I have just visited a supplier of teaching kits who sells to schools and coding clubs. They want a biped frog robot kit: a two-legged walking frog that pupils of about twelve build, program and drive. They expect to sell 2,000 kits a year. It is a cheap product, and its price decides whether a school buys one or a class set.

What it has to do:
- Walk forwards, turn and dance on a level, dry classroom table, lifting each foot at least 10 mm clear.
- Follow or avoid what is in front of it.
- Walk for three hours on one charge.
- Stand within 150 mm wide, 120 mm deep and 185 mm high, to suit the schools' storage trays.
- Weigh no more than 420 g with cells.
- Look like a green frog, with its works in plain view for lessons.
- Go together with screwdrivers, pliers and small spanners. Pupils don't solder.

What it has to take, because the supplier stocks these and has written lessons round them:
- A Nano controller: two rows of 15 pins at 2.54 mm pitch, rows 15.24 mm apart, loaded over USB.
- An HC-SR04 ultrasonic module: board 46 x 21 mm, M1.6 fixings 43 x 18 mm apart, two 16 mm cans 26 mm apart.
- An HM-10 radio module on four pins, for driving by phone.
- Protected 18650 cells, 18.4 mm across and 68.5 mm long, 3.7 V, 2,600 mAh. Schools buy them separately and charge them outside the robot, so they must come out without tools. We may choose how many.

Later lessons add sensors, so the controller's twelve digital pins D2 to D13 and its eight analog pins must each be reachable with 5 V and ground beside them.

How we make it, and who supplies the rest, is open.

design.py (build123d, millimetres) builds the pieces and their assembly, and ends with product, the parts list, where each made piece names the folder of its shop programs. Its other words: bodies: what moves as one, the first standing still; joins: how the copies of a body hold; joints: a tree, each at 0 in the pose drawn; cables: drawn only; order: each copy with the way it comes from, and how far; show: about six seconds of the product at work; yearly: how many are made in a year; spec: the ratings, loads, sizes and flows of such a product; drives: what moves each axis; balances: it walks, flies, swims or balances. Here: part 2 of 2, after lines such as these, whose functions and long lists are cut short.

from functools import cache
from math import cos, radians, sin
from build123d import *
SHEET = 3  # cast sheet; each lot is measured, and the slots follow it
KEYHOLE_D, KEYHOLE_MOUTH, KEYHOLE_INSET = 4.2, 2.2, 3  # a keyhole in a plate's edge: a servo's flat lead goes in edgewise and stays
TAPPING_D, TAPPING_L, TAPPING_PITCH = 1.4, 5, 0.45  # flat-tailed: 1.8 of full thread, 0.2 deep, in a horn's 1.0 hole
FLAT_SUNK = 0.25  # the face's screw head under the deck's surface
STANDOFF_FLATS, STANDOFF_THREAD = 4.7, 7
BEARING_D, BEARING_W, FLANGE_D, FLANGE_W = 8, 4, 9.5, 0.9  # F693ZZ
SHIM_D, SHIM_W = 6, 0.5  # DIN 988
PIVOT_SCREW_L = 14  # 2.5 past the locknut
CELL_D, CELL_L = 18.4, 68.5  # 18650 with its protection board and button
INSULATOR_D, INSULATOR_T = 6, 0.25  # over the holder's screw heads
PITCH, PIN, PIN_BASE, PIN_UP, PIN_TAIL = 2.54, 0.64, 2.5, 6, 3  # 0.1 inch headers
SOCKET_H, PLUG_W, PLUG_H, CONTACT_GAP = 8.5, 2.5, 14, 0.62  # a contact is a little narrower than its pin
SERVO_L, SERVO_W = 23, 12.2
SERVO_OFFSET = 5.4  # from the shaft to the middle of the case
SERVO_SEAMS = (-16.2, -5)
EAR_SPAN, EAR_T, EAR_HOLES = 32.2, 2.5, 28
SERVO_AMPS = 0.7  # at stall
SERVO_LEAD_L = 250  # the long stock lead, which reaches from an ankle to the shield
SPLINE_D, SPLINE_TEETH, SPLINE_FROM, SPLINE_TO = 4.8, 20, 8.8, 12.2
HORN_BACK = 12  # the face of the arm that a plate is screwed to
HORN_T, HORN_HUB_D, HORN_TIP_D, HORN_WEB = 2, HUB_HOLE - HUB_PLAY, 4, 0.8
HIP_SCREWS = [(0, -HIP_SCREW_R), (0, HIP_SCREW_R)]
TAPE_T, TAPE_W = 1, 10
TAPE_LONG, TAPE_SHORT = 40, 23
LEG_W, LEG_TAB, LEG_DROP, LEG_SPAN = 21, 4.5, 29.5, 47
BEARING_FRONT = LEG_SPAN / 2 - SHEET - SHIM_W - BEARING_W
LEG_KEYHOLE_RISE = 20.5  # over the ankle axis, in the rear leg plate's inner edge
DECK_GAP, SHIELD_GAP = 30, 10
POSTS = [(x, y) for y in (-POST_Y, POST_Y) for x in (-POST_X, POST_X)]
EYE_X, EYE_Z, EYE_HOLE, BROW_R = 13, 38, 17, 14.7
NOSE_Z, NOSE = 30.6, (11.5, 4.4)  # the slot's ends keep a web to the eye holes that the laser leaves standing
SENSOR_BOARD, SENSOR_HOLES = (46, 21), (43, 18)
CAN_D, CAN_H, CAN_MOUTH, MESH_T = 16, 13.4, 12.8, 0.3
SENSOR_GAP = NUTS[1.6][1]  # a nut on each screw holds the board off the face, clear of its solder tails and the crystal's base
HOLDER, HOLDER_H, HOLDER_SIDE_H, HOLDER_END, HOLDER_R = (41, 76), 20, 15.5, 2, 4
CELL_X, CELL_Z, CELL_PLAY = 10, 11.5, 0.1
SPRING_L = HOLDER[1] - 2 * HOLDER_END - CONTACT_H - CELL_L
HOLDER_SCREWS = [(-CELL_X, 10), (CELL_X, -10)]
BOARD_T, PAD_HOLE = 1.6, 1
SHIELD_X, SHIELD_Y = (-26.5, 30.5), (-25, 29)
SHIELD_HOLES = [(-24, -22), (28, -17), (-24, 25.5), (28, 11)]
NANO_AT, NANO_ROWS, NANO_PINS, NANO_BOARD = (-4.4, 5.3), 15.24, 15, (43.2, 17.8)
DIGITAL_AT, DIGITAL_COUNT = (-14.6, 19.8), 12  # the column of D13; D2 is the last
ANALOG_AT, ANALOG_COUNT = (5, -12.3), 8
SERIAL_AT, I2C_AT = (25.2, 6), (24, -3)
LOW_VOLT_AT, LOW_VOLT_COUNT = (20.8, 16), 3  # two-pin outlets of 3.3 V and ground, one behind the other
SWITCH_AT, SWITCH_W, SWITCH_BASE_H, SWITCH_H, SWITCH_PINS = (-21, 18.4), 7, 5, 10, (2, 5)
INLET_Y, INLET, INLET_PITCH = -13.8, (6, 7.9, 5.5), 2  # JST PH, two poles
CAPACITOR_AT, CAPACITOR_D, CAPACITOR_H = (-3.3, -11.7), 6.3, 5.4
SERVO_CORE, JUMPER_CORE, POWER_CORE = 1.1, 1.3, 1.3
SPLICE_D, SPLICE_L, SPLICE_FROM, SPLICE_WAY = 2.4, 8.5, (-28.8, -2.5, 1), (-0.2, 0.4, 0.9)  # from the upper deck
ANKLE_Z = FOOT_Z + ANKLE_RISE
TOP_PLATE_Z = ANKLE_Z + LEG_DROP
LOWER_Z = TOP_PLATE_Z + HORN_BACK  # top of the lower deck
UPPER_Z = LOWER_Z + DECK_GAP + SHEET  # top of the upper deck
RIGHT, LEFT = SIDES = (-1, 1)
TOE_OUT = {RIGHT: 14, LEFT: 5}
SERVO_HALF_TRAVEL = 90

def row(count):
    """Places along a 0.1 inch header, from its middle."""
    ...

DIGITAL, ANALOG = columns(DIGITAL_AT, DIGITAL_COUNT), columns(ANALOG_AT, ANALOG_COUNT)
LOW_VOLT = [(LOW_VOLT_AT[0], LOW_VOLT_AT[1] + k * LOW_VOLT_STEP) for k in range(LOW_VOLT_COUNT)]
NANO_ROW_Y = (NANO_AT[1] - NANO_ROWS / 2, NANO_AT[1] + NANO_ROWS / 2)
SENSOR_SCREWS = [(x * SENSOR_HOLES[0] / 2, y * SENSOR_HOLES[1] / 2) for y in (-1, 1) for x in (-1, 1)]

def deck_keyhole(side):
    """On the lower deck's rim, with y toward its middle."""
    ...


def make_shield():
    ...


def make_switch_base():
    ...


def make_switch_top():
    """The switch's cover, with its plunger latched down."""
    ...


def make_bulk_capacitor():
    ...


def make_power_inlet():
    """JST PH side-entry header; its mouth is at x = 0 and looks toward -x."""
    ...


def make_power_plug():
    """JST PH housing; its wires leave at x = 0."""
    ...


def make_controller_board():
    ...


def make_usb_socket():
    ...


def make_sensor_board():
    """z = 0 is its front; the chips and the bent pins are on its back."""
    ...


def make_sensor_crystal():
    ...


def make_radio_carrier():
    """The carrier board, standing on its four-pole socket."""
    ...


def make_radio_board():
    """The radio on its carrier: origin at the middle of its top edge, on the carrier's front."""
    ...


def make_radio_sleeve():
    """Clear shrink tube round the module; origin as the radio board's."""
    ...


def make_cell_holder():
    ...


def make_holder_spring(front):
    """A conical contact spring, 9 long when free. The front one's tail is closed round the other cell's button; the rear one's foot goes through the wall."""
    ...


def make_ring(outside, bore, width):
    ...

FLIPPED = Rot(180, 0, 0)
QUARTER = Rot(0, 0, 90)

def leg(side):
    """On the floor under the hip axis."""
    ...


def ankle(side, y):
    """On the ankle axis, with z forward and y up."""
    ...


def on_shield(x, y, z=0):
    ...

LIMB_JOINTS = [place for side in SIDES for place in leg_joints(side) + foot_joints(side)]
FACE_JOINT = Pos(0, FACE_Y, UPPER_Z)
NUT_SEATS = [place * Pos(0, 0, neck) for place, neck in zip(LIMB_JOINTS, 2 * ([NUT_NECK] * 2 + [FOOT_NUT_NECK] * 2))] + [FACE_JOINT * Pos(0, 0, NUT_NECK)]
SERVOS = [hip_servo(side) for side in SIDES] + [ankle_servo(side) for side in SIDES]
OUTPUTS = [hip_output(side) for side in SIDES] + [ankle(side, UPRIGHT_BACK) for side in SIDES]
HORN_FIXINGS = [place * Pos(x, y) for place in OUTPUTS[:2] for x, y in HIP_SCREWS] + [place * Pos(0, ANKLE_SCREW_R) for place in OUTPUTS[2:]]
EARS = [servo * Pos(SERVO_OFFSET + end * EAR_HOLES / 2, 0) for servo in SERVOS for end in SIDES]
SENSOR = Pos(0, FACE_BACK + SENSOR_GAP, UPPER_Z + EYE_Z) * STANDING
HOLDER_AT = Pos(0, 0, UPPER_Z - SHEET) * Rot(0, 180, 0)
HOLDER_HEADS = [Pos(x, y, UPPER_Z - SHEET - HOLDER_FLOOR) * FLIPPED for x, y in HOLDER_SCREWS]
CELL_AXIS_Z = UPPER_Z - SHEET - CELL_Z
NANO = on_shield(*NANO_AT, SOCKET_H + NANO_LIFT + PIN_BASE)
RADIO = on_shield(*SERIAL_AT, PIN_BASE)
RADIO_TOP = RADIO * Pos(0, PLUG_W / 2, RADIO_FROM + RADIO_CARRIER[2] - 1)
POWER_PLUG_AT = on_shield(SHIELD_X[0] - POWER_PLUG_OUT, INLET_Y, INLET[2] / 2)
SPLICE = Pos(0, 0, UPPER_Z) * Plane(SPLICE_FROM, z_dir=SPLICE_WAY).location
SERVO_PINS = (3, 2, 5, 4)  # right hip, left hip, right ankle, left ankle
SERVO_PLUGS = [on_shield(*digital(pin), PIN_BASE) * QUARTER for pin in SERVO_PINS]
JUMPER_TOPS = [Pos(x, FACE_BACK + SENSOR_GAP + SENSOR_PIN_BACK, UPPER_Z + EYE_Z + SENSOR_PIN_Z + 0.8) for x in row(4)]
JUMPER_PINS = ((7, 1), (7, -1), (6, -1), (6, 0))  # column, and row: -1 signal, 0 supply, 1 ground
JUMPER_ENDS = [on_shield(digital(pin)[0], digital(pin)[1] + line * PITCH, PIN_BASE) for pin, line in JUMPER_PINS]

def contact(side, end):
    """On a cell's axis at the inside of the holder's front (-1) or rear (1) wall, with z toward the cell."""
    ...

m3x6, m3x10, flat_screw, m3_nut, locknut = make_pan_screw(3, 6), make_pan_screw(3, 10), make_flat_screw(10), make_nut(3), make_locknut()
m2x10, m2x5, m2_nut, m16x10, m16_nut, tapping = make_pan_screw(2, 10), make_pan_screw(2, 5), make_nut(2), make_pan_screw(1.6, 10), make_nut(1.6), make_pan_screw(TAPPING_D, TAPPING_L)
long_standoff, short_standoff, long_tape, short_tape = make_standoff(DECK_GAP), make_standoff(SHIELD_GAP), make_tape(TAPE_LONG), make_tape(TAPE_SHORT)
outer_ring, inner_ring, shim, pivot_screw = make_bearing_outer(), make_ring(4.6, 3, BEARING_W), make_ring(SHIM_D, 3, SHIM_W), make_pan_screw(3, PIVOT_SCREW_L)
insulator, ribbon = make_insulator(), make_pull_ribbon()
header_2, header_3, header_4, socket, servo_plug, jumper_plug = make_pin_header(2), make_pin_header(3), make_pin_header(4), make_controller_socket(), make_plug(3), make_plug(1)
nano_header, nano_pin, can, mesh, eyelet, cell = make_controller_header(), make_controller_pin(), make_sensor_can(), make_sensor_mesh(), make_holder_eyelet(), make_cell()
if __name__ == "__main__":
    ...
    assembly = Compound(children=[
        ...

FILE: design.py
        *[place * Pos(0, 0, SPLINE_TO + HORN_WEB) * m2x5 for place in OUTPUTS],  # Horn screw
        *[place * Pos(0, 0, HORN_BACK - SHEET) * FLIPPED * tapping for place in HORN_FIXINGS],  # Tapping screw
        *[place * Pos(0, 0, SHEET) * m2x10 for place in EARS],  # Servo screw
        *[place * Pos(0, 0, -EAR_T) * FLIPPED * m2_nut for place in EARS],  # Servo nut
        *[place * Pos(0, 0, -SHEET) * FLIPPED * m3x10 for place in LIMB_JOINTS],  # Plate screw
        *[place * QUARTER * m3_nut for place in NUT_SEATS],  # Plate nut
        *[ankle(side, BEARING_FRONT) * FLIPPED * outer_ring for side in SIDES],  # Bearing outer ring
        *[ankle(side, BEARING_FRONT) * FLIPPED * inner_ring for side in SIDES],  # Bearing inner ring
        *[ankle(side, LEG_SPAN / 2 - SHEET) * shim for side in SIDES],  # Pivot shim
        *[ankle(side, BEARING_FRONT) * pivot_screw for side in SIDES],  # Pivot screw
        *[ankle(side, LEG_SPAN / 2) * FLIPPED * locknut for side in SIDES],  # Pivot locknut
        *[Pos(x, y, LOWER_Z) * long_standoff for x, y in POSTS],  # Deck standoff
        *[Pos(x, y, UPPER_Z) * short_standoff for x, y in SHIELD_HOLES],  # Shield standoff
        *[Pos(x, y, UPPER_Z) * m3x6 for x, y in POSTS],  # Standoff screw
        *[Pos(x, y, LOWER_Z - SHEET) * FLIPPED * m3x6 for x, y in POSTS],  # Standoff screw
        *[Pos(x, y, UPPER_Z - SHEET) * FLIPPED * m3x6 for x, y in SHIELD_HOLES],  # Standoff screw
        *[on_shield(x, y) * m3x6 for x, y in SHIELD_HOLES],  # Standoff screw
        FACE_JOINT * Pos(0, 0, FLAT_SUNK - SHEET) * FLIPPED * flat_screw,  # Flat screw-1
        *[place * flat_screw for place in HOLDER_HEADS],  # Flat screw
        *[place * insulator for place in HOLDER_HEADS],  # Insulating disc
        *[Pos(x, y, UPPER_Z) * m3_nut for x, y in HOLDER_SCREWS],  # Holder nut
        HOLDER_AT * make_cell_holder(),  # Cell holder-1
        *[contact(side, side) * eyelet for side in SIDES],  # Holder eyelet
        contact(LEFT, -1) * make_holder_spring(True),  # Holder front spring-1
        contact(RIGHT, 1) * make_holder_spring(False),  # Holder rear spring-1
        *[Pos(side * CELL_X, 0, CELL_AXIS_Z) * Rot(0, 0, 90 - side * 90) * ribbon for side in SIDES],  # Pull ribbon
        *[contact(side, -side) * Pos(0, 0, SPRING_L) * cell for side in SIDES],  # Cell
        SENSOR * make_sensor_board(),  # Sensor board-1
        *[SENSOR * Pos(side * EYE_X, 0) * can for side in SIDES],  # Sensor can
        *[SENSOR * Pos(side * EYE_X, 0, CAN_H - 2 * MESH_T - 0.6) * Rot(0, 0, 30) * mesh for side in SIDES],  # Sensor mesh
        SENSOR * Pos(0, NOSE_Z - EYE_Z) * make_sensor_crystal(),  # Sensor crystal-1
        *[SENSOR * Pos(x, y, SENSOR_GAP + SHEET) * m16x10 for x, y in SENSOR_SCREWS],  # Sensor screw
        *[SENSOR * Pos(x, y, z) * FLIPPED * m16_nut for z in (SENSOR_GAP, -BOARD_T) for x, y in SENSOR_SCREWS],  # Sensor nut
        on_shield(0, 0, -BOARD_T) * make_shield(),  # Shield-1
        *[on_shield(NANO_AT[0], y) * socket for y in NANO_ROW_Y],  # Controller socket
        *[on_shield(x, y) * header_2 for x, y in LOW_VOLT],  # Two pin header
        *[on_shield(x, y) * QUARTER * header_3 for x, y in DIGITAL + ANALOG],  # Three pin header
        *[on_shield(x, y) * header_4 for x, y in (SERIAL_AT, I2C_AT)],  # Four pin header
        on_shield(*SWITCH_AT) * make_switch_base(),  # Power switch-1
        on_shield(*SWITCH_AT, SWITCH_BASE_H) * make_switch_top(),  # Power switch top-1
        on_shield(SHIELD_X[0], INLET_Y) * make_power_inlet(),  # Power inlet-1
        on_shield(*CAPACITOR_AT) * make_bulk_capacitor(),  # Bulk capacitor-1
        POWER_PLUG_AT * make_power_plug(),  # Power plug-1
        SPLICE * make_ring(SPLICE_D, POWER_CORE, SPLICE_L),  # Splice sleeve-1
        NANO * make_controller_board(),  # Controller board-1
        *[NANO * Pos(0, side * NANO_ROWS / 2) * nano_header for side in SIDES],  # Controller header
        *[NANO * Pos(x, side * NANO_ROWS / 2, BOARD_T) * nano_pin for side in SIDES for x in row(NANO_PINS)],  # Controller pin
        NANO * Pos(-NANO_BOARD[0] / 2 - 1.5, 0, BOARD_T) * make_usb_socket(),  # Controller USB socket-1
        RADIO * make_radio_carrier(),  # Radio carrier-1
        RADIO_TOP * make_radio_board(),  # Radio board-1
        RADIO_TOP * make_radio_sleeve(),  # Radio sleeve-1
        *[place * servo_plug for place in SERVO_PLUGS],  # Servo plug
        *[place * jumper_plug for place in JUMPER_TOPS + JUMPER_ENDS],  # Jumper plug
    ])


# ======================================================================== product
def copies(name, *numbers):
    return [f"{name}-{n}" for n in numbers]


def span(name, first, last):
    return copies(name, *range(first, last + 1))


def way(place, x, y, z):
    """A direction of that place, in the product's frame."""
    return list((place * Pos(x, y, z)).position - place.position)


def at(place, x=0, y=0, z=0):
    return list((place * Pos(x, y, z)).position)


def thread(male, d, pitch, start, end):
    return {"male": male, "d": d, "pitch": pitch, "from": [0, 0, start], "to": [0, 0, end]}


NAMES = {RIGHT: "right", LEFT: "left"}
UP, DOWN, FRONT, BACK = [0, 0, 1], [0, 0, -1], [0, -1, 0], [0, 1, 0]
GREEN = "clear #10c800 plastic"
SERVO = f"MG90S metal-gear micro servo 5 V {SERVO_AMPS} A, 180 degrees, with a lead of {SERVO_LEAD_L} mm"
CONTROLLER = "Nano controller module, ATmega328P, 5 V"
SONAR = f"Keyestudio HC-SR04 ultrasonic module 5 V 15 mA, {SENSOR_BOARD[0]} x {SENSOR_BOARD[1]}"
RADIO_UNIT = "HM-10 Bluetooth module 5 V"
CELL_HOLDER = "battery holder 2 x 18650 in series, with lead and pull ribbons"
SWITCH = "latching push switch 7 x 7, two poles, 30 V 0.1 A"
BEARING = f"flanged ball bearing F693ZZ 3 x {BEARING_D} x {BEARING_W}"

PLATES = ["Lower deck", "Upper deck", "Face plate", "Leg top plate", "Front leg plate", "Rear leg plate", "Servo upright", "Pivot upright", "Foot plate", "Sole"]
PIECES = {
    **{name: {"folder": name.lower().replace(" ", "_"), "material": "acrylic", "finish": GREEN} for name in PLATES},
    "Shield": {"folder": "shield", "material": "FR4", "finish": "black plastic"},
    "Long tape": {"bought": f"double-sided acrylic foam tape {TAPE_W} x {TAPE_T}, {TAPE_LONG} long", "material": "foam", "finish": "dark grey plastic", "grams": 0.35},
    "Heel tape": {"bought": f"double-sided acrylic foam tape {TAPE_W} x {TAPE_T}, {TAPE_SHORT} long", "material": "foam", "finish": "dark grey plastic", "grams": 0.2},
    "Servo case": {"bought": SERVO, "material": "ABS", "finish": "#2c2830 plastic", "grams": 12.5},
    "Servo output": {"bought": SERVO, "material": "aluminium 6061-T6", "finish": "aluminium", "grams": 1, "threads": [thread(False, 2, 0.4, SPLINE_TO, SPLINE_TO - 5)]},
    "Hip horn": {"bought": "servo horn, two arms, 20-tooth spline", "material": "PA6", "finish": "#23232b plastic", "grams": 0.5},
    "Ankle horn": {"bought": "servo horn, one arm, 20-tooth spline", "material": "PA6", "finish": "#23232b plastic", "grams": 0.3},
    "Horn screw": {"bought": "ISO7045 M2x5", "finish": "nickel"},
    "Tapping screw": {"bought": f"pan-head tapping screw for plastics PB {TAPPING_D} x {TAPPING_L}, flat tail", "material": "cold-heading steel C10C", "finish": "nickel", "grams": 0.07,
                      "threads": [thread(True, TAPPING_D, -TAPPING_PITCH, 0, -TAPPING_L)]},
    "Servo screw": {"bought": "ISO7045 M2x10", "finish": "nickel"},
    "Servo nut": {"bought": "ISO4032 M2", "finish": "nickel"},
    "Plate screw": {"bought": "ISO7045 M3x10", "finish": "nickel"},
    "Plate nut": {"bought": "ISO4032 M3", "finish": "nickel"},
    "Bearing outer ring": {"bought": BEARING, "material": "bearing steel 100Cr6", "finish": "steel", "grams": 0.7},
    "Bearing inner ring": {"bought": BEARING, "material": "bearing steel 100Cr6", "finish": "steel", "grams": 0.25},
    "Pivot shim": {"bought": f"shim washer DIN 988 3 x {SHIM_D} x {SHIM_W}", "material": "spring steel", "finish": "steel", "grams": 0.08},
    "Pivot screw": {"bought": f"ISO7045 M3x{PIVOT_SCREW_L}", "finish": "nickel"},
    "Pivot locknut": {"bought": "ISO10511 M3", "finish": "stainless steel"},
    "Deck standoff": {"bought": f"brass hexagon standoff M3 x {DECK_GAP}, female at both ends", "material": "brass C360", "finish": "brass", "grams": 4.1,
                      "threads": [thread(False, 3, 0.5, 0, STANDOFF_THREAD - 1), thread(False, 3, 0.5, DECK_GAP, DECK_GAP - STANDOFF_THREAD + 1)]},
    "Shield standoff": {"bought": f"brass hexagon standoff M3 x {SHIELD_GAP}, tapped through", "material": "brass C360", "finish": "brass", "grams": 1.1, "threads": [thread(False, 3, 0.5, 0, SHIELD_GAP)]},
    "Standoff screw": {"bought": "ISO7045 M3x6", "finish": "nickel"},
    "Flat screw": {"bought": "countersunk cross-head screw ISO 7046 M3 x 10", "material": "cold-heading steel C10C", "finish": "nickel", "grams": 0.6, "threads": [thread(True, 3, 0.5, -1.7, -10)]},
    "Holder nut": {"bought": "ISO4032 M3", "finish": "nickel"},
    "Cell holder": {"bought": CELL_HOLDER, "material": "PP", "finish": "#26262e plastic", "grams": 15},
    "Holder eyelet": {"bought": CELL_HOLDER, "material": "brass C260", "finish": "brass", "grams": 0.2},
    "Holder front spring": {"bought": CELL_HOLDER, "material": "spring steel", "finish": "nickel", "grams": 0.5},
    "Holder rear spring": {"bought": CELL_HOLDER, "material": "spring steel", "finish": "nickel", "grams": 0.5},
    "Pull ribbon": {"bought": CELL_HOLDER, "material": "PP", "finish": "black plastic", "grams": 0.04, "flexible": True},
    "Insulating disc": {"bought": f"self-adhesive polyester insulating disc {INSULATOR_D} x {INSULATOR_T}", "material": "PET", "finish": "white plastic", "grams": 0.01},
    "Cell": {"bought": f"protected lithium-ion cell 18650, 3.7 V 2600 mAh, {CELL_D} x {CELL_L}, cuts off at 2.5 V and at 5 A", "material": "steel DC01", "finish": "blue plastic", "grams": 47},
    "Sensor board": {"bought": SONAR, "material": "FR4", "finish": "#12308a plastic", "grams": 4},
    "Sensor can": {"bought": SONAR, "material": "aluminium 6061-T6", "finish": "aluminium", "grams": 1.9},
    "Sensor mesh": {"bought": SONAR, "material": "PA6", "finish": "black plastic", "grams": 0.1},
    "Sensor crystal": {"bought": SONAR, "material": "steel DC01", "finish": "nickel", "grams": 0.5},
    "Sensor screw": {"bought": "ISO7045 M1.6x10", "finish": "nickel"},
    "Sensor nut": {"bought": "ISO4032 M1.6", "finish": "stainless steel"},
    "Controller socket": {"bought": "female header 1 x 15, 2.54 mm, 3 A", "material": "PBT-GF30", "finish": "black plastic", "grams": 1.1},
    "Two pin header": {"bought": "pin header 1 x 2, 2.54 mm, 3 A", "material": "brass C260", "finish": "black plastic", "grams": 0.12},
    "Three pin header": {"bought": "pin header 1 x 3, 2.54 mm, 3 A", "material": "brass C260", "finish": "black plastic", "grams": 0.18},
    "Four pin header": {"bought": "pin header 1 x 4, 2.54 mm, 3 A", "material": "brass C260", "finish": "black plastic", "grams": 0.24},
    "Power switch": {"bought": SWITCH, "material": "PA6", "finish": "black plastic", "grams": 0.4},
    "Power switch top": {"bought": SWITCH, "material": "acetal (POM)", "finish": "light grey plastic", "grams": 0.3},
    "Power inlet": {"bought": "JST PH socket S2B-PH-SM4-TB, 2 A", "material": "PA6", "finish": "white plastic", "grams": 0.3},
    "Bulk capacitor": {"bought": "electrolytic capacitor 220 uF 10 V, 6.3 x 5.4", "material": "aluminium 1050-H14", "finish": "aluminium", "grams": 0.3},
    "Power plug": {"bought": "JST PH plug PHR-2 with crimp contacts, 2 A", "material": "PA6", "finish": "white plastic", "grams": 0.2},
    "Splice sleeve": {"bought": "heat-shrink sleeve 2.4 mm on the holder's lead", "material": "PVC", "finish": "#2a2a36 plastic", "grams": 0.05},
    "Controller board": {"bought": CONTROLLER, "material": "FR4", "finish": "#2a2a2e plastic", "grams": 3.6},
    "Controller header": {"bought": CONTROLLER, "material": "PBT-GF30", "finish": "#d9b310 plastic", "grams": 0.3},
    "Controller pin": {"bought": CONTROLLER, "material": "brass C260", "finish": "tin", "grams": 0.045},
    "Controller USB socket": {"bought": CONTROLLER, "material": "steel DC01", "finish": "nickel", "grams": 0.8},
    "Radio carrier": {"bought": RADIO_UNIT, "material": "FR4", "finish": "#1c2038 plastic", "grams": 2.6},
    "Radio board": {"bought": RADIO_UNIT, "material": "FR4", "finish": "#1c3f94 plastic", "grams": 0.9},
    "Radio sleeve": {"bought": RADIO_UNIT, "material": "PVC", "finish": "clear", "grams": 0.3},
    "Servo plug": {"bought": "servo lead plug 1 x 3 with crimp contacts, 2.54 mm, 3 A", "material": "PBT-GF30", "finish": "black plastic", "grams": 0.5},
    "Jumper plug": {"bought": "jumper wire plug 1 x 1 with crimp contact, 2.54 mm", "material": "PBT-GF30", "finish": "#1d1d26 plastic", "grams": 0.15},
}


def put(names, direction=UP, travel=15):
    return {"put": [names] if isinstance(names, str) else names, "from": direction, "travel": travel}


def group(name, first, *steps):
    return {"group": name, "steps": [{"put": [first] if isinstance(first, str) else first}, *steps]}


def servo(n):
    return [f"Servo case-{n}", f"Servo output-{n}"]


def ear_nuts(n):
    """The nuts of servo n come in past the ends of its case; flat pliers hold them there while the screws are turned."""
    return [{"put": [f"Servo nut-{k}"], "path": [way(EARS[k - 1], 0, 0, -6), way(EARS[k - 1], 3 * end, 0, 0), way(EARS[k - 1], 0, 0, -20)]} for k, end in enumerate(SIDES, 2 * n - 1)]


def hip_screws(n):
    return span("Tapping screw", len(HIP_SCREWS) * (n - 1) + 1, len(HIP_SCREWS) * n)


def ankle_screw(n):
    return f"Tapping screw-{2 * len(HIP_SCREWS) + n}"


def limb_bodies(n, side):
    """The leg and the foot of side n: 1 is the right, 2 the left."""
    return {
        f"{NAMES[side]} leg": [
            *[f"{name}-{n}" for name in ("Leg top plate", "Front leg plate", "Rear leg plate", "Hip horn", "Ankle horn", "Bearing inner ring", "Pivot shim", "Pivot screw", "Pivot locknut")],
            *copies("Servo output", n, n + 2), *copies("Horn screw", n, n + 2), *hip_screws(n), ankle_screw(n),
            *span("Plate screw", 4 * n - 3, 4 * n - 2), *span("Plate nut", 4 * n - 3, 4 * n - 2)],
        f"{NAMES[side]} foot": [
            *[f"{name}-{n}" for name in ("Foot plate", "Sole", "Heel tape", "Servo upright", "Pivot upright", "Bearing outer ring")],
            f"Servo case-{n + 2}", *span("Long tape", 2 * n - 1, 2 * n), *span("Servo screw", 2 * n + 3, 2 * n + 4), *span("Servo nut", 2 * n + 3, 2 * n + 4),
            *span("Plate screw", 4 * n - 1, 4 * n), *span("Plate nut", 4 * n - 1, 4 * n)],
    }


def limb_joints(side):
    """Each range is the servo's own, about the standing pose. The gaits keep the feet apart: one hip alone brings them together at about 25 degrees toe-in."""
    name, turned = NAMES[side], side * TOE_OUT[side]
    return [
        {"name": f"{name} hip", "type": "hinge", "on": "body", "moves": f"{name} leg", "at": at(leg(side), z=TOP_PLATE_Z), "axis": UP,
         "range": [-SERVO_HALF_TRAVEL - turned, SERVO_HALF_TRAVEL - turned]},
        {"name": f"{name} ankle", "type": "hinge", "on": f"{name} leg", "moves": f"{name} foot", "at": at(leg(side), z=ANKLE_Z), "axis": way(leg(side), *BACK),
         "range": [-SERVO_HALF_TRAVEL, SERVO_HALF_TRAVEL]},
    ]


def limb_order(n, side):
    """The rear pivot is bolted up on the bench, where driver and socket both stand on its axis; its locknut is run down until it just seats, at most 0.05 N m over its running torque.
    The leg then goes on the hip as a frame, and the foot is built into it from below."""
    name, front, back = NAMES[side], way(leg(side), *FRONT), way(leg(side), *BACK)
    off_the_spline = [v * (SPLINE_TO - HORN_BACK + SHEET + 0.3) for v in back]
    return [
        group(f"{name} hip plate", f"Leg top plate-{n}", put(f"Hip horn-{n}", DOWN), put(hip_screws(n))),
        group(f"{name} pivot", f"Pivot upright-{n}", put([f"Bearing outer ring-{n}", f"Bearing inner ring-{n}"], front), put(f"Pivot screw-{n}", front, 20),
              put(f"Pivot shim-{n}", back), put(f"Rear leg plate-{n}", back), put(f"Pivot locknut-{n}", back)),
        group(f"{name} leg frame", f"Front leg plate-{n}", put(f"Ankle horn-{n}", front), put(ankle_screw(n), back),
              put(f"@{name} hip plate"), put(f"Plate nut-{4 * n - 3}", front), put(f"Plate screw-{4 * n - 3}"),
              put(f"@{name} pivot", DOWN), put(f"Plate nut-{4 * n - 2}", back), put(f"Plate screw-{4 * n - 2}")),
        put(f"@{name} leg frame", DOWN), put(f"Horn screw-{n}", DOWN),
        group(f"{name} ankle drive", f"Servo upright-{n}", put(servo(n + 2), back, 20),
              put(span("Servo screw", 2 * n + 3, 2 * n + 4), front), *ear_nuts(n + 2)),
        {"put": [f"@{name} ankle drive"], "path": [off_the_spline, [0, 0, -30]]}, put(f"Horn screw-{n + 2}", front),
        put(f"Foot plate-{n}", DOWN), put(f"Plate nut-{4 * n - 1}", front), put(f"Plate nut-{4 * n}", back), put(span("Plate screw", 4 * n - 1, 4 * n), DOWN),
        put([*span("Long tape", 2 * n - 1, 2 * n), f"Heel tape-{n}"], DOWN), put(f"Sole-{n}", DOWN),
    ]


def unit(bought):
    """All the parts of a bought unit."""
    return [part for name, piece in PIECES.items() if piece.get("bought") == bought for part in span(name, 1, IN_A_UNIT.get(name, 1))]


IN_A_UNIT = {"Holder eyelet": 2, "Pull ribbon": 2, "Sensor can": 2, "Sensor mesh": 2, "Controller header": 2, "Controller pin": 2 * NANO_PINS}
HEADERS = span("Three pin header", 1, DIGITAL_COUNT + ANALOG_COUNT) + span("Two pin header", 1, LOW_VOLT_COUNT)
SOLDERED = [*HEADERS, *span("Four pin header", 1, 2), *span("Controller socket", 1, 2), "Power switch-1", "Power inlet-1", "Bulk capacitor-1"]
LIMBS = list(enumerate(SIDES, 1))

ORDER = [
    group("fitted shield", "Shield-1", put(["Power inlet-1", "Bulk capacitor-1"]), *map(put, HEADERS), put(span("Four pin header", 1, 2)), put(span("Controller socket", 1, 2)), put(unit(SWITCH))),
    group("face", "Face plate-1", put(span("Sensor screw", 1, 4), FRONT), put(span("Sensor nut", 1, 4), BACK), put(unit(SONAR), BACK, 20), put(span("Sensor nut", 5, 8), BACK)),
    group("top", "Upper deck-1",
          put(span("Shield standoff", 1, 4)), put(span("Standoff screw", 9, 12), DOWN),
          put(span("Deck standoff", 1, 4), DOWN), put(span("Standoff screw", 1, 4)),
          put("@face"), put("Plate nut-9", FRONT), put("Flat screw-1", DOWN),
          put(unit(CELL_HOLDER), DOWN, 40), put(span("Flat screw", 2, 3), DOWN, 30), put(span("Holder nut", 1, 2)), put(span("Insulating disc", 1, 2), DOWN, 30),
          {"put": ["@fitted shield"], "path": [[0, 0, 3], [0, 75, 0]]}, put(span("Standoff screw", 13, 16)),
          put(unit(CONTROLLER)), put(unit(RADIO_UNIT))),
    {"put": ["Lower deck-1"]}, *[put(servo(n), UP, 20) for n, _ in LIMBS], put(span("Servo screw", 1, 4), DOWN), *ear_nuts(1), *ear_nuts(2),
    put("@top", UP, 35), put(span("Standoff screw", 5, 8), DOWN),
    *[step for n, side in LIMBS for step in limb_order(n, side)],
    *map(put, span("Servo plug", 1, 4) + span("Jumper plug", 1, 8)), put("Splice sleeve-1", list(SPLICE_WAY)), put("Power plug-1", [-1, 0, 0], 10),
    # The cells go in last, and come out of the whole robot for charging: each is drawn from its clips by its ribbon, goes down through the window's middle, then forward between the legs.
    *[{"put": [f"Cell-{n}"], "path": [[0, 0, -11], [-side * CELL_X, 0, -7.5], [0, 0, -13], [0, -90, 0]]} for n, side in LIMBS],
]

JOINS = [
    *[[tape, f"{layer}-{n}", "glue"] for n, _ in LIMBS for tape in (*span("Long tape", 2 * n - 1, 2 * n), f"Heel tape-{n}") for layer in ("Foot plate", "Sole")],
    *[[f"Insulating disc-{n}", f"Flat screw-{n + 1}", "glue"] for n in (1, 2)],
    *[[part, "Shield-1", "solder"] for part in SOLDERED],
    *[[f"Controller pin-{k + 1}", f"Controller socket-{k // NANO_PINS + 1}", "press"] for k in range(2 * NANO_PINS)],
    *[[f"Servo plug-{n}", HEADERS[13 - pin], "press"] for n, pin in enumerate(SERVO_PINS, 1)],
    *[[f"Jumper plug-{n}", "Sensor board-1", "press"] for n in range(1, 5)],
    *[[f"Jumper plug-{n}", HEADERS[13 - pin], "press"] for n, (pin, _) in enumerate(JUMPER_PINS, 5)],
    ["Radio carrier-1", "Four pin header-1", "press"], ["Power plug-1", "Power inlet-1", "press"],
    *[[f"Cell-{n}", "Cell holder-1", "snap"] for n in (1, 2)],
    ["Holder front spring-1", "Holder eyelet-1", "crimp"],  # the link between the cells, as the holder is sold
    *[[f"Pull ribbon-{n}", "Cell holder-1", "weld"] for n in (1, 2)],  # ultrasonic, as the holder is sold
]


def wire(d, colour, points, first, last, bodies=()):
    """A core through points, leaving along first and arriving along last; bodies names the first points that aren't on the body."""
    points = [Vector(*p) for p in points]
    steps = [(b - a).normalized() for a, b in zip(points, points[1:])]
    ways = [Vector(*first), *[a + b for a, b in zip(steps, steps[1:])], Vector(*last)]
    owners = [*bodies, *["body"] * (len(points) - len(bodies))]
    return {"d": d, "finish": f"{colour} plastic", "through": [[owner, list(p), list(w.normalized())] for owner, p, w in zip(owners, points, ways)]}


def core(route, offset, end):
    """One core of a ribbon. Each row of the route is the ribbon's middle and the way across it."""
    middles = [Vector(*p) for p, _ in route] + [Vector(*end)]
    points = []
    for k, (_, across) in enumerate(route):
        along, across = (middles[k + 1] - middles[max(k - 1, 0)]).normalized(), Vector(*across)
        points.append(middles[k] + (across - along * across.dot(along)).normalized() * offset)
    return points + [middles[-1]]


def servo_lead(n, route, bodies=()):
    """Orange, red and brown side by side, from servo n to its plug."""
    case, plug = SERVOS[n - 1], SERVO_PLUGS[n - 1]
    outlet = Vector(*at(case, SERVO_OFFSET - SERVO_L / 2 - 0.5, 0, SERVO_SEAMS[0]))
    across = Vector(*way(case, 0, 1, 0))
    across *= 1 if across.dot(Vector(*route[0][1])) > 0 else -1
    return [wire(SERVO_CORE, colour, [outlet + across * (k * SERVO_CORE), *core(route, k * SERVO_CORE, at(plug, k * PITCH, 0, PLUG_H))], way(case, -1, 0, 0), DOWN, bodies)
            for k, colour in ((-1, "#ff7a1a"), (0, "#d81e1e"), (1, "#5a2a22"))]


def over_deck(rows):
    """A route whose heights are given over the lower deck."""
    return [((x, y, LOWER_Z + z), across) for (x, y, z), across in rows]


def on_side(side, rows):
    """A route that is given for the left side."""
    return [((side * p[0], *p[1:]), (side * across[0], *across[1:])) for p, across in rows]


def hip_route(side):
    """Up behind the servo, over it, and through the upper deck's side hole."""
    return over_deck(on_side(side, [((26.8, 16.5, 17), (-1, 0, 0)), ((26.3, 19.3, 21.3), (-1, 0, 0)), ((26, 15.5, 25.3), (-1, 0, 0)), ((26, 7, 26), (-1, 0, 0)), ((26, 2.5, 31.5), (-1, 0, 0))]))


def ankle_route(side):
    """A loop for the ankle, the rear leg plate's keyhole, a loop for the hip behind the leg, the lower deck's keyhole, a turn round the rear standoff, and over the upper deck's rim.
    The keyholes keep the lead out of the cells' way and off the leg's top plate. It slides in the first, and the two loops, 95 long, serve both joints' whole ranges."""
    hub, x = leg(side) * Pos(0, 0, ANKLE_Z), KEYHOLE_INSET - LEG_W / 2
    rim_x, rim_y, _ = at(deck_keyhole(LEFT), y=KEYHOLE_INSET)
    on_leg = [((-12, 5.8, 1.5), (0.2, -0.2, 1)), ((-14.5, 9.3, 8), (0, -0.8, 0.5)), ((-11.5, 13.5, 16.5), (-0.3, -0.6, 0.6)),
              ((x, LEG_SPAN / 2 - SHEET - 0.5, LEG_KEYHOLE_RISE), (0, 0, 1)), ((x, LEG_SPAN / 2 + 1.5, LEG_KEYHOLE_RISE), (0, 0, 1))]
    on_body = [((17, 42, -21), (-0.7, 0, 0.7)), ((18.5, 55, -20), (-1, 0.1, 0.1)), ((20, 55, -12), (-1, 0, 0)), ((22, 42, -10.5), (-1, 0, 0)),
               ((rim_x, rim_y, -SHEET - 1), (-0.85, 0.5, 0)), ((rim_x, rim_y, 0.5), (-0.85, 0.5, 0)), ((23, 33.5, 6.5), (-0.2, 0.8, 0.5)), ((23.3, 27.5, 10.3), (0, 0.3, 1)),
               ((27.5, 24.3, 11.8), (0, 0, 1)), ((32, 26.5, 12.5), (0, 0, 1)), ((32.7, 32.5, 14), (0.2, -0.3, 0.9)), ((30.5, 37.5, 21), (0.8, -0.3, 0.4)), ((33, 35.5, 31.5), (0.7, -0.7, 0))]
    return [(at(hub, *p), way(hub, *across)) for p, across in on_side(side, on_leg)] + over_deck(on_side(side, on_body))


def ankle_bodies(side):
    """What carries the first points of an ankle's lead."""
    return 2 * [f"{NAMES[side]} foot"] + 4 * [f"{NAMES[side]} leg"]

def over_plug(n, back, lift):
    x, y, z = at(SERVO_PLUGS[n - 1], z=PLUG_H)
    return [((x, y + back, z + lift), (0, -0.4, -1))]


RIGHT_HIP_ROUTE = hip_route(RIGHT) + over_deck([
    ((-26, 5.5, 36.3), (1, 0, 0.2)), ((-28.5, 13, 36.8), (0.7, 0, 0.7)), ((-30.5, 20, 37.5), (0, 0, 1)), ((-28.5, 27.5, 37.6), (0, 0, 1)), ((-23.5, 29.9, 38), (0, 0, 1)),
    ((-19.5, 25.5, 38.6), (0, 0, 1)), ((-23.5, 21, 39.4), (0, 0, 1)), ((-29, 24.5, 41), (0, 0, 1)), ((-29, 29, 44.5), (0.3, -0.4, 0.9)), ((-23, 30.5, 49), (-0.3, -0.3, 0.9)),
    ((-10.7, 27, 55.5), (0, 0.7, 0.7)), ((-1, 27, 56), (0, 0.9, -0.4)), ((7, 30, 58), (0.3, 0, -1)), ((11, 31, 63.5), (0.3, -0.7, -0.6))]) + over_plug(1, 5, 5.5)
RIGHT_ANKLE_ROUTE = ankle_route(RIGHT) + over_deck([
    ((-31, 34.5, 37.5), (-0.3, -0.7, 0.5)), ((-25, 34.8, 42), (0, -1, 0.2)), ((-12, 32.5, 52), (0, -1, 0)), ((-2, 33, 60), (0.2, -0.9, -0.4)), ((4.5, 31, 66), (0.2, -0.4, -0.9))]) + over_plug(3, 4.5, 5.5)
LEFT_HIP_ROUTE = hip_route(LEFT) + over_deck([
    ((22, 4, 36.7), (-0.3, -1, -0.2)), ((11, 6, 37.5), (-0.4, -1, 0)), ((6, 12.5, 37.5), (-1, 0, 0)), ((9, 22.5, 37.5), (-0.7, 0.7, 0)), ((14, 30, 38.5), (-0.8, 0.6, 0.2)),
    ((16, 33.5, 46), (-1, -0.5, 0.2)), ((15.5, 31, 55), (-0.5, -1, 0)), ((14.3, 31.5, 63), (0.2, -0.6, -0.1))]) + over_plug(2, 6, 5)
LEFT_ANKLE_ROUTE = ankle_route(LEFT) + over_deck([
    ((30, 36, 39), (0.3, -0.9, 0.2)), ((22, 38, 50), (0, -1, 0)), ((13, 38.5, 61), (0, -0.9, -0.3)), ((8.5, 33.5, 66.5), (0, -0.4, -0.9))]) + over_plug(4, 5.5, 5.5)
JUMPER_ROUTE = over_deck([
    ((2.5, -22.5, 98), (0.8, 0.2, -0.4)), ((7, -17.5, 95.5), (1, 0, 0)), ((11.5, -13, 84), (0.8, -0.4, -0.8)), ((6.5, -2.5, 77), (0.2, 0, -0.8)), ((-0.5, 3, 73), (-0.4, 0.4, -0.8)),
    ((-7, 9, 69.5), (-0.2, 0, -0.6)), ((-6, 18, 69.5), (0.4, 0.2, -0.2)), ((-3.5, 20, 67.5), (1, -0.8, 0.6))])
RED_ROUTE = [*[(x, y, LOWER_Z + z) for x, y, z in ((6, 42, 20), (-10, 43.5, 23.5), (-20, 41, 25), (-22, 33, 25), (-21.8, 20, 25), (-22, 3, 25), (-25.5, -3, 27))],
             *[at(SPLICE, z=z) for z in (-2, 0, SPLICE_L, SPLICE_L + 1.5)], *[(x, y, LOWER_Z + z) for x, y, z in ((-32.5, 0.5, 48), (-35.5, -5, 49), (-35, -10.5, 48))]]
BLACK_ROUTE = [(x, y, LOWER_Z + z) for x, y, z in (
    (-13.5, 42, 19.5), (-20, 41, 22), (-21.8, 33, 23), (-21.8, 20, 23), (-21.6, 1, 23), (-21.8, -3.5, 27), (-23, -3.5, 32), (-26, -6, 36.5), (-32.5, -6.5, 39.5), (-36.5, -11, 44))]

# Supply: two protected cells, 7.4 V (8.4 V full) -> red and black lead -> PH inlet -> resettable fuse -> two power MOSFETs back to back.
# They block reversed cells, and cut servos and controller alike. The push switch, the only stop, carries just their gate current, 0.2 mA.
# Walking draws 0.55 A. Four servos that start or stall together draw 2.2 A (2.7 A from flat cells): the plug, rated for a lasting 2 A, passes that as a surge.
# The fuse holds 1.1 A and trips from 1.95 A, so no current above the plug's rating lasts.
# 5 V rail: TPS5430 step-down on the shield, 3 A: four servos (0.7 A each at stall), sensor 15 mA, radio 10 mA.
# The controller (20 mA) takes the switched 7.4 V through its own regulators, and gives 3.3 V, 50 mA, to three spare outlets.
# Headers of one pin count share one pin-out. Two pins: 3.3 V, ground. Three: signal, 5 V, ground. Four (serial, I2C): two signals, ground, 5 V.
# Each servo has its driver and its potentiometer inside, and one three-core lead: left hip D2, right hip D3, left ankle D4, right ankle D5.
# Ultrasonic module: four jumpers to ground, D7 (echo), D6 (trigger) and 5 V.
# Radio: plugged on the serial header, its TXD to D0 and its RXD to D1 through a divider, 5 V to 3.2 V. It shares the USB's serial port, and is pulled off for an upload.
CABLES = [
    *servo_lead(1, RIGHT_HIP_ROUTE), *servo_lead(2, LEFT_HIP_ROUTE),
    *servo_lead(3, RIGHT_ANKLE_ROUTE, ankle_bodies(RIGHT)), *servo_lead(4, LEFT_ANKLE_ROUTE, ankle_bodies(LEFT)),
    *[wire(JUMPER_CORE, colour, [at(top, z=PLUG_H), *core(JUMPER_ROUTE, (k - 1.5) * (JUMPER_CORE + 0.1), at(end, z=PLUG_H))], UP, DOWN)
      for k, (colour, top, end) in enumerate(zip(("#23232e", "white", "#8e8ea0", "#6a4a9c"), JUMPER_TOPS, JUMPER_ENDS))],
    wire(POWER_CORE, "#e03038", [at(contact(LEFT, 1), z=-HOLDER_END + 0.4), *RED_ROUTE, at(POWER_PLUG_AT, y=INLET_PITCH / 2)], BACK, [1, 0, 0]),
    wire(POWER_CORE, "#23232e", [at(contact(RIGHT, 1), z=-HOLDER_END), *BLACK_ROUTE, at(POWER_PLUG_AT, y=-INLET_PITCH / 2)], BACK, [1, 0, 0]),
]


def step(hips, right, left, seconds):
    """Both hips at one angle from straight ahead, and the two ankles."""
    return {"move": {"right hip": hips + TOE_OUT[RIGHT], "left hip": hips - TOE_OUT[LEFT], "right ankle": right, "left ankle": left}, "seconds": seconds}


def stride(side, before, seconds):
    """One step on that side's foot. The other pushes with its outer edge, which reaches the floor up to a lean of TIP; the weight is then 4 mm inside the standing sole.
    The body leans on to LEAN, 7 mm inside, while that foot lifts; it swings forward and is set down."""
    tip, lean, push, swing = (-side * angle for angle in (TIP, LEAN, PUSH, SWING))
    pushing = (tip, push) if side == RIGHT else (push, tip)
    return [step(before, *pushing, 0.6), step(before, lean, lean, 0.3), step(swing, lean, lean, seconds), step(swing, 0, 0, 0.5)]


TIP, LEAN, PUSH, SWING, TWIST = 15, 20, 65, 25, 46
STALL = 0.18  # N m at 4.8 V; a servo bears half of it for long
product = {
    "name": "Frog biped robot kit",
    "yearly": 2000,
    "pieces": PIECES,
    "bodies": {"body": ["Lower deck-1"], **{name: parts for n, side in LIMBS for name, parts in limb_bodies(n, side).items()}},
    "joins": JOINS,
    "joints": [joint for side in SIDES for joint in limb_joints(side)],
    "drives": [{"joint": f"{NAMES[side]} {joint}", "by": servo(n + later), "rated": STALL / 2, "peak": STALL, "speed": 600, "brake": False}
               for n, side in LIMBS for joint, later in (("hip", 0), ("ankle", 2))],
    "balances": True,
    "cables": CABLES,
    "order": ORDER,
    "show": [step(0, 0, 0, 0.2), *stride(RIGHT, 0, 0.4), *stride(LEFT, SWING, 0.6), step(-TWIST, 0, 0, 0.3), step(TWIST, 0, 0, 0.9), step(0, 0, 0, 0.5), {"move": {"right hip": 0, "left hip": 0}, "seconds": 0.3}],
    "spec": {"grams": 370,
             "volts": 7.4, "watts": 4,  # walking; 16 with all four servos stalled
             "loads": [{"joint": f"{NAMES[side]} {joint}", "newton_metres": STALL} for side in SIDES for joint in ("hip", "ankle")]},
}
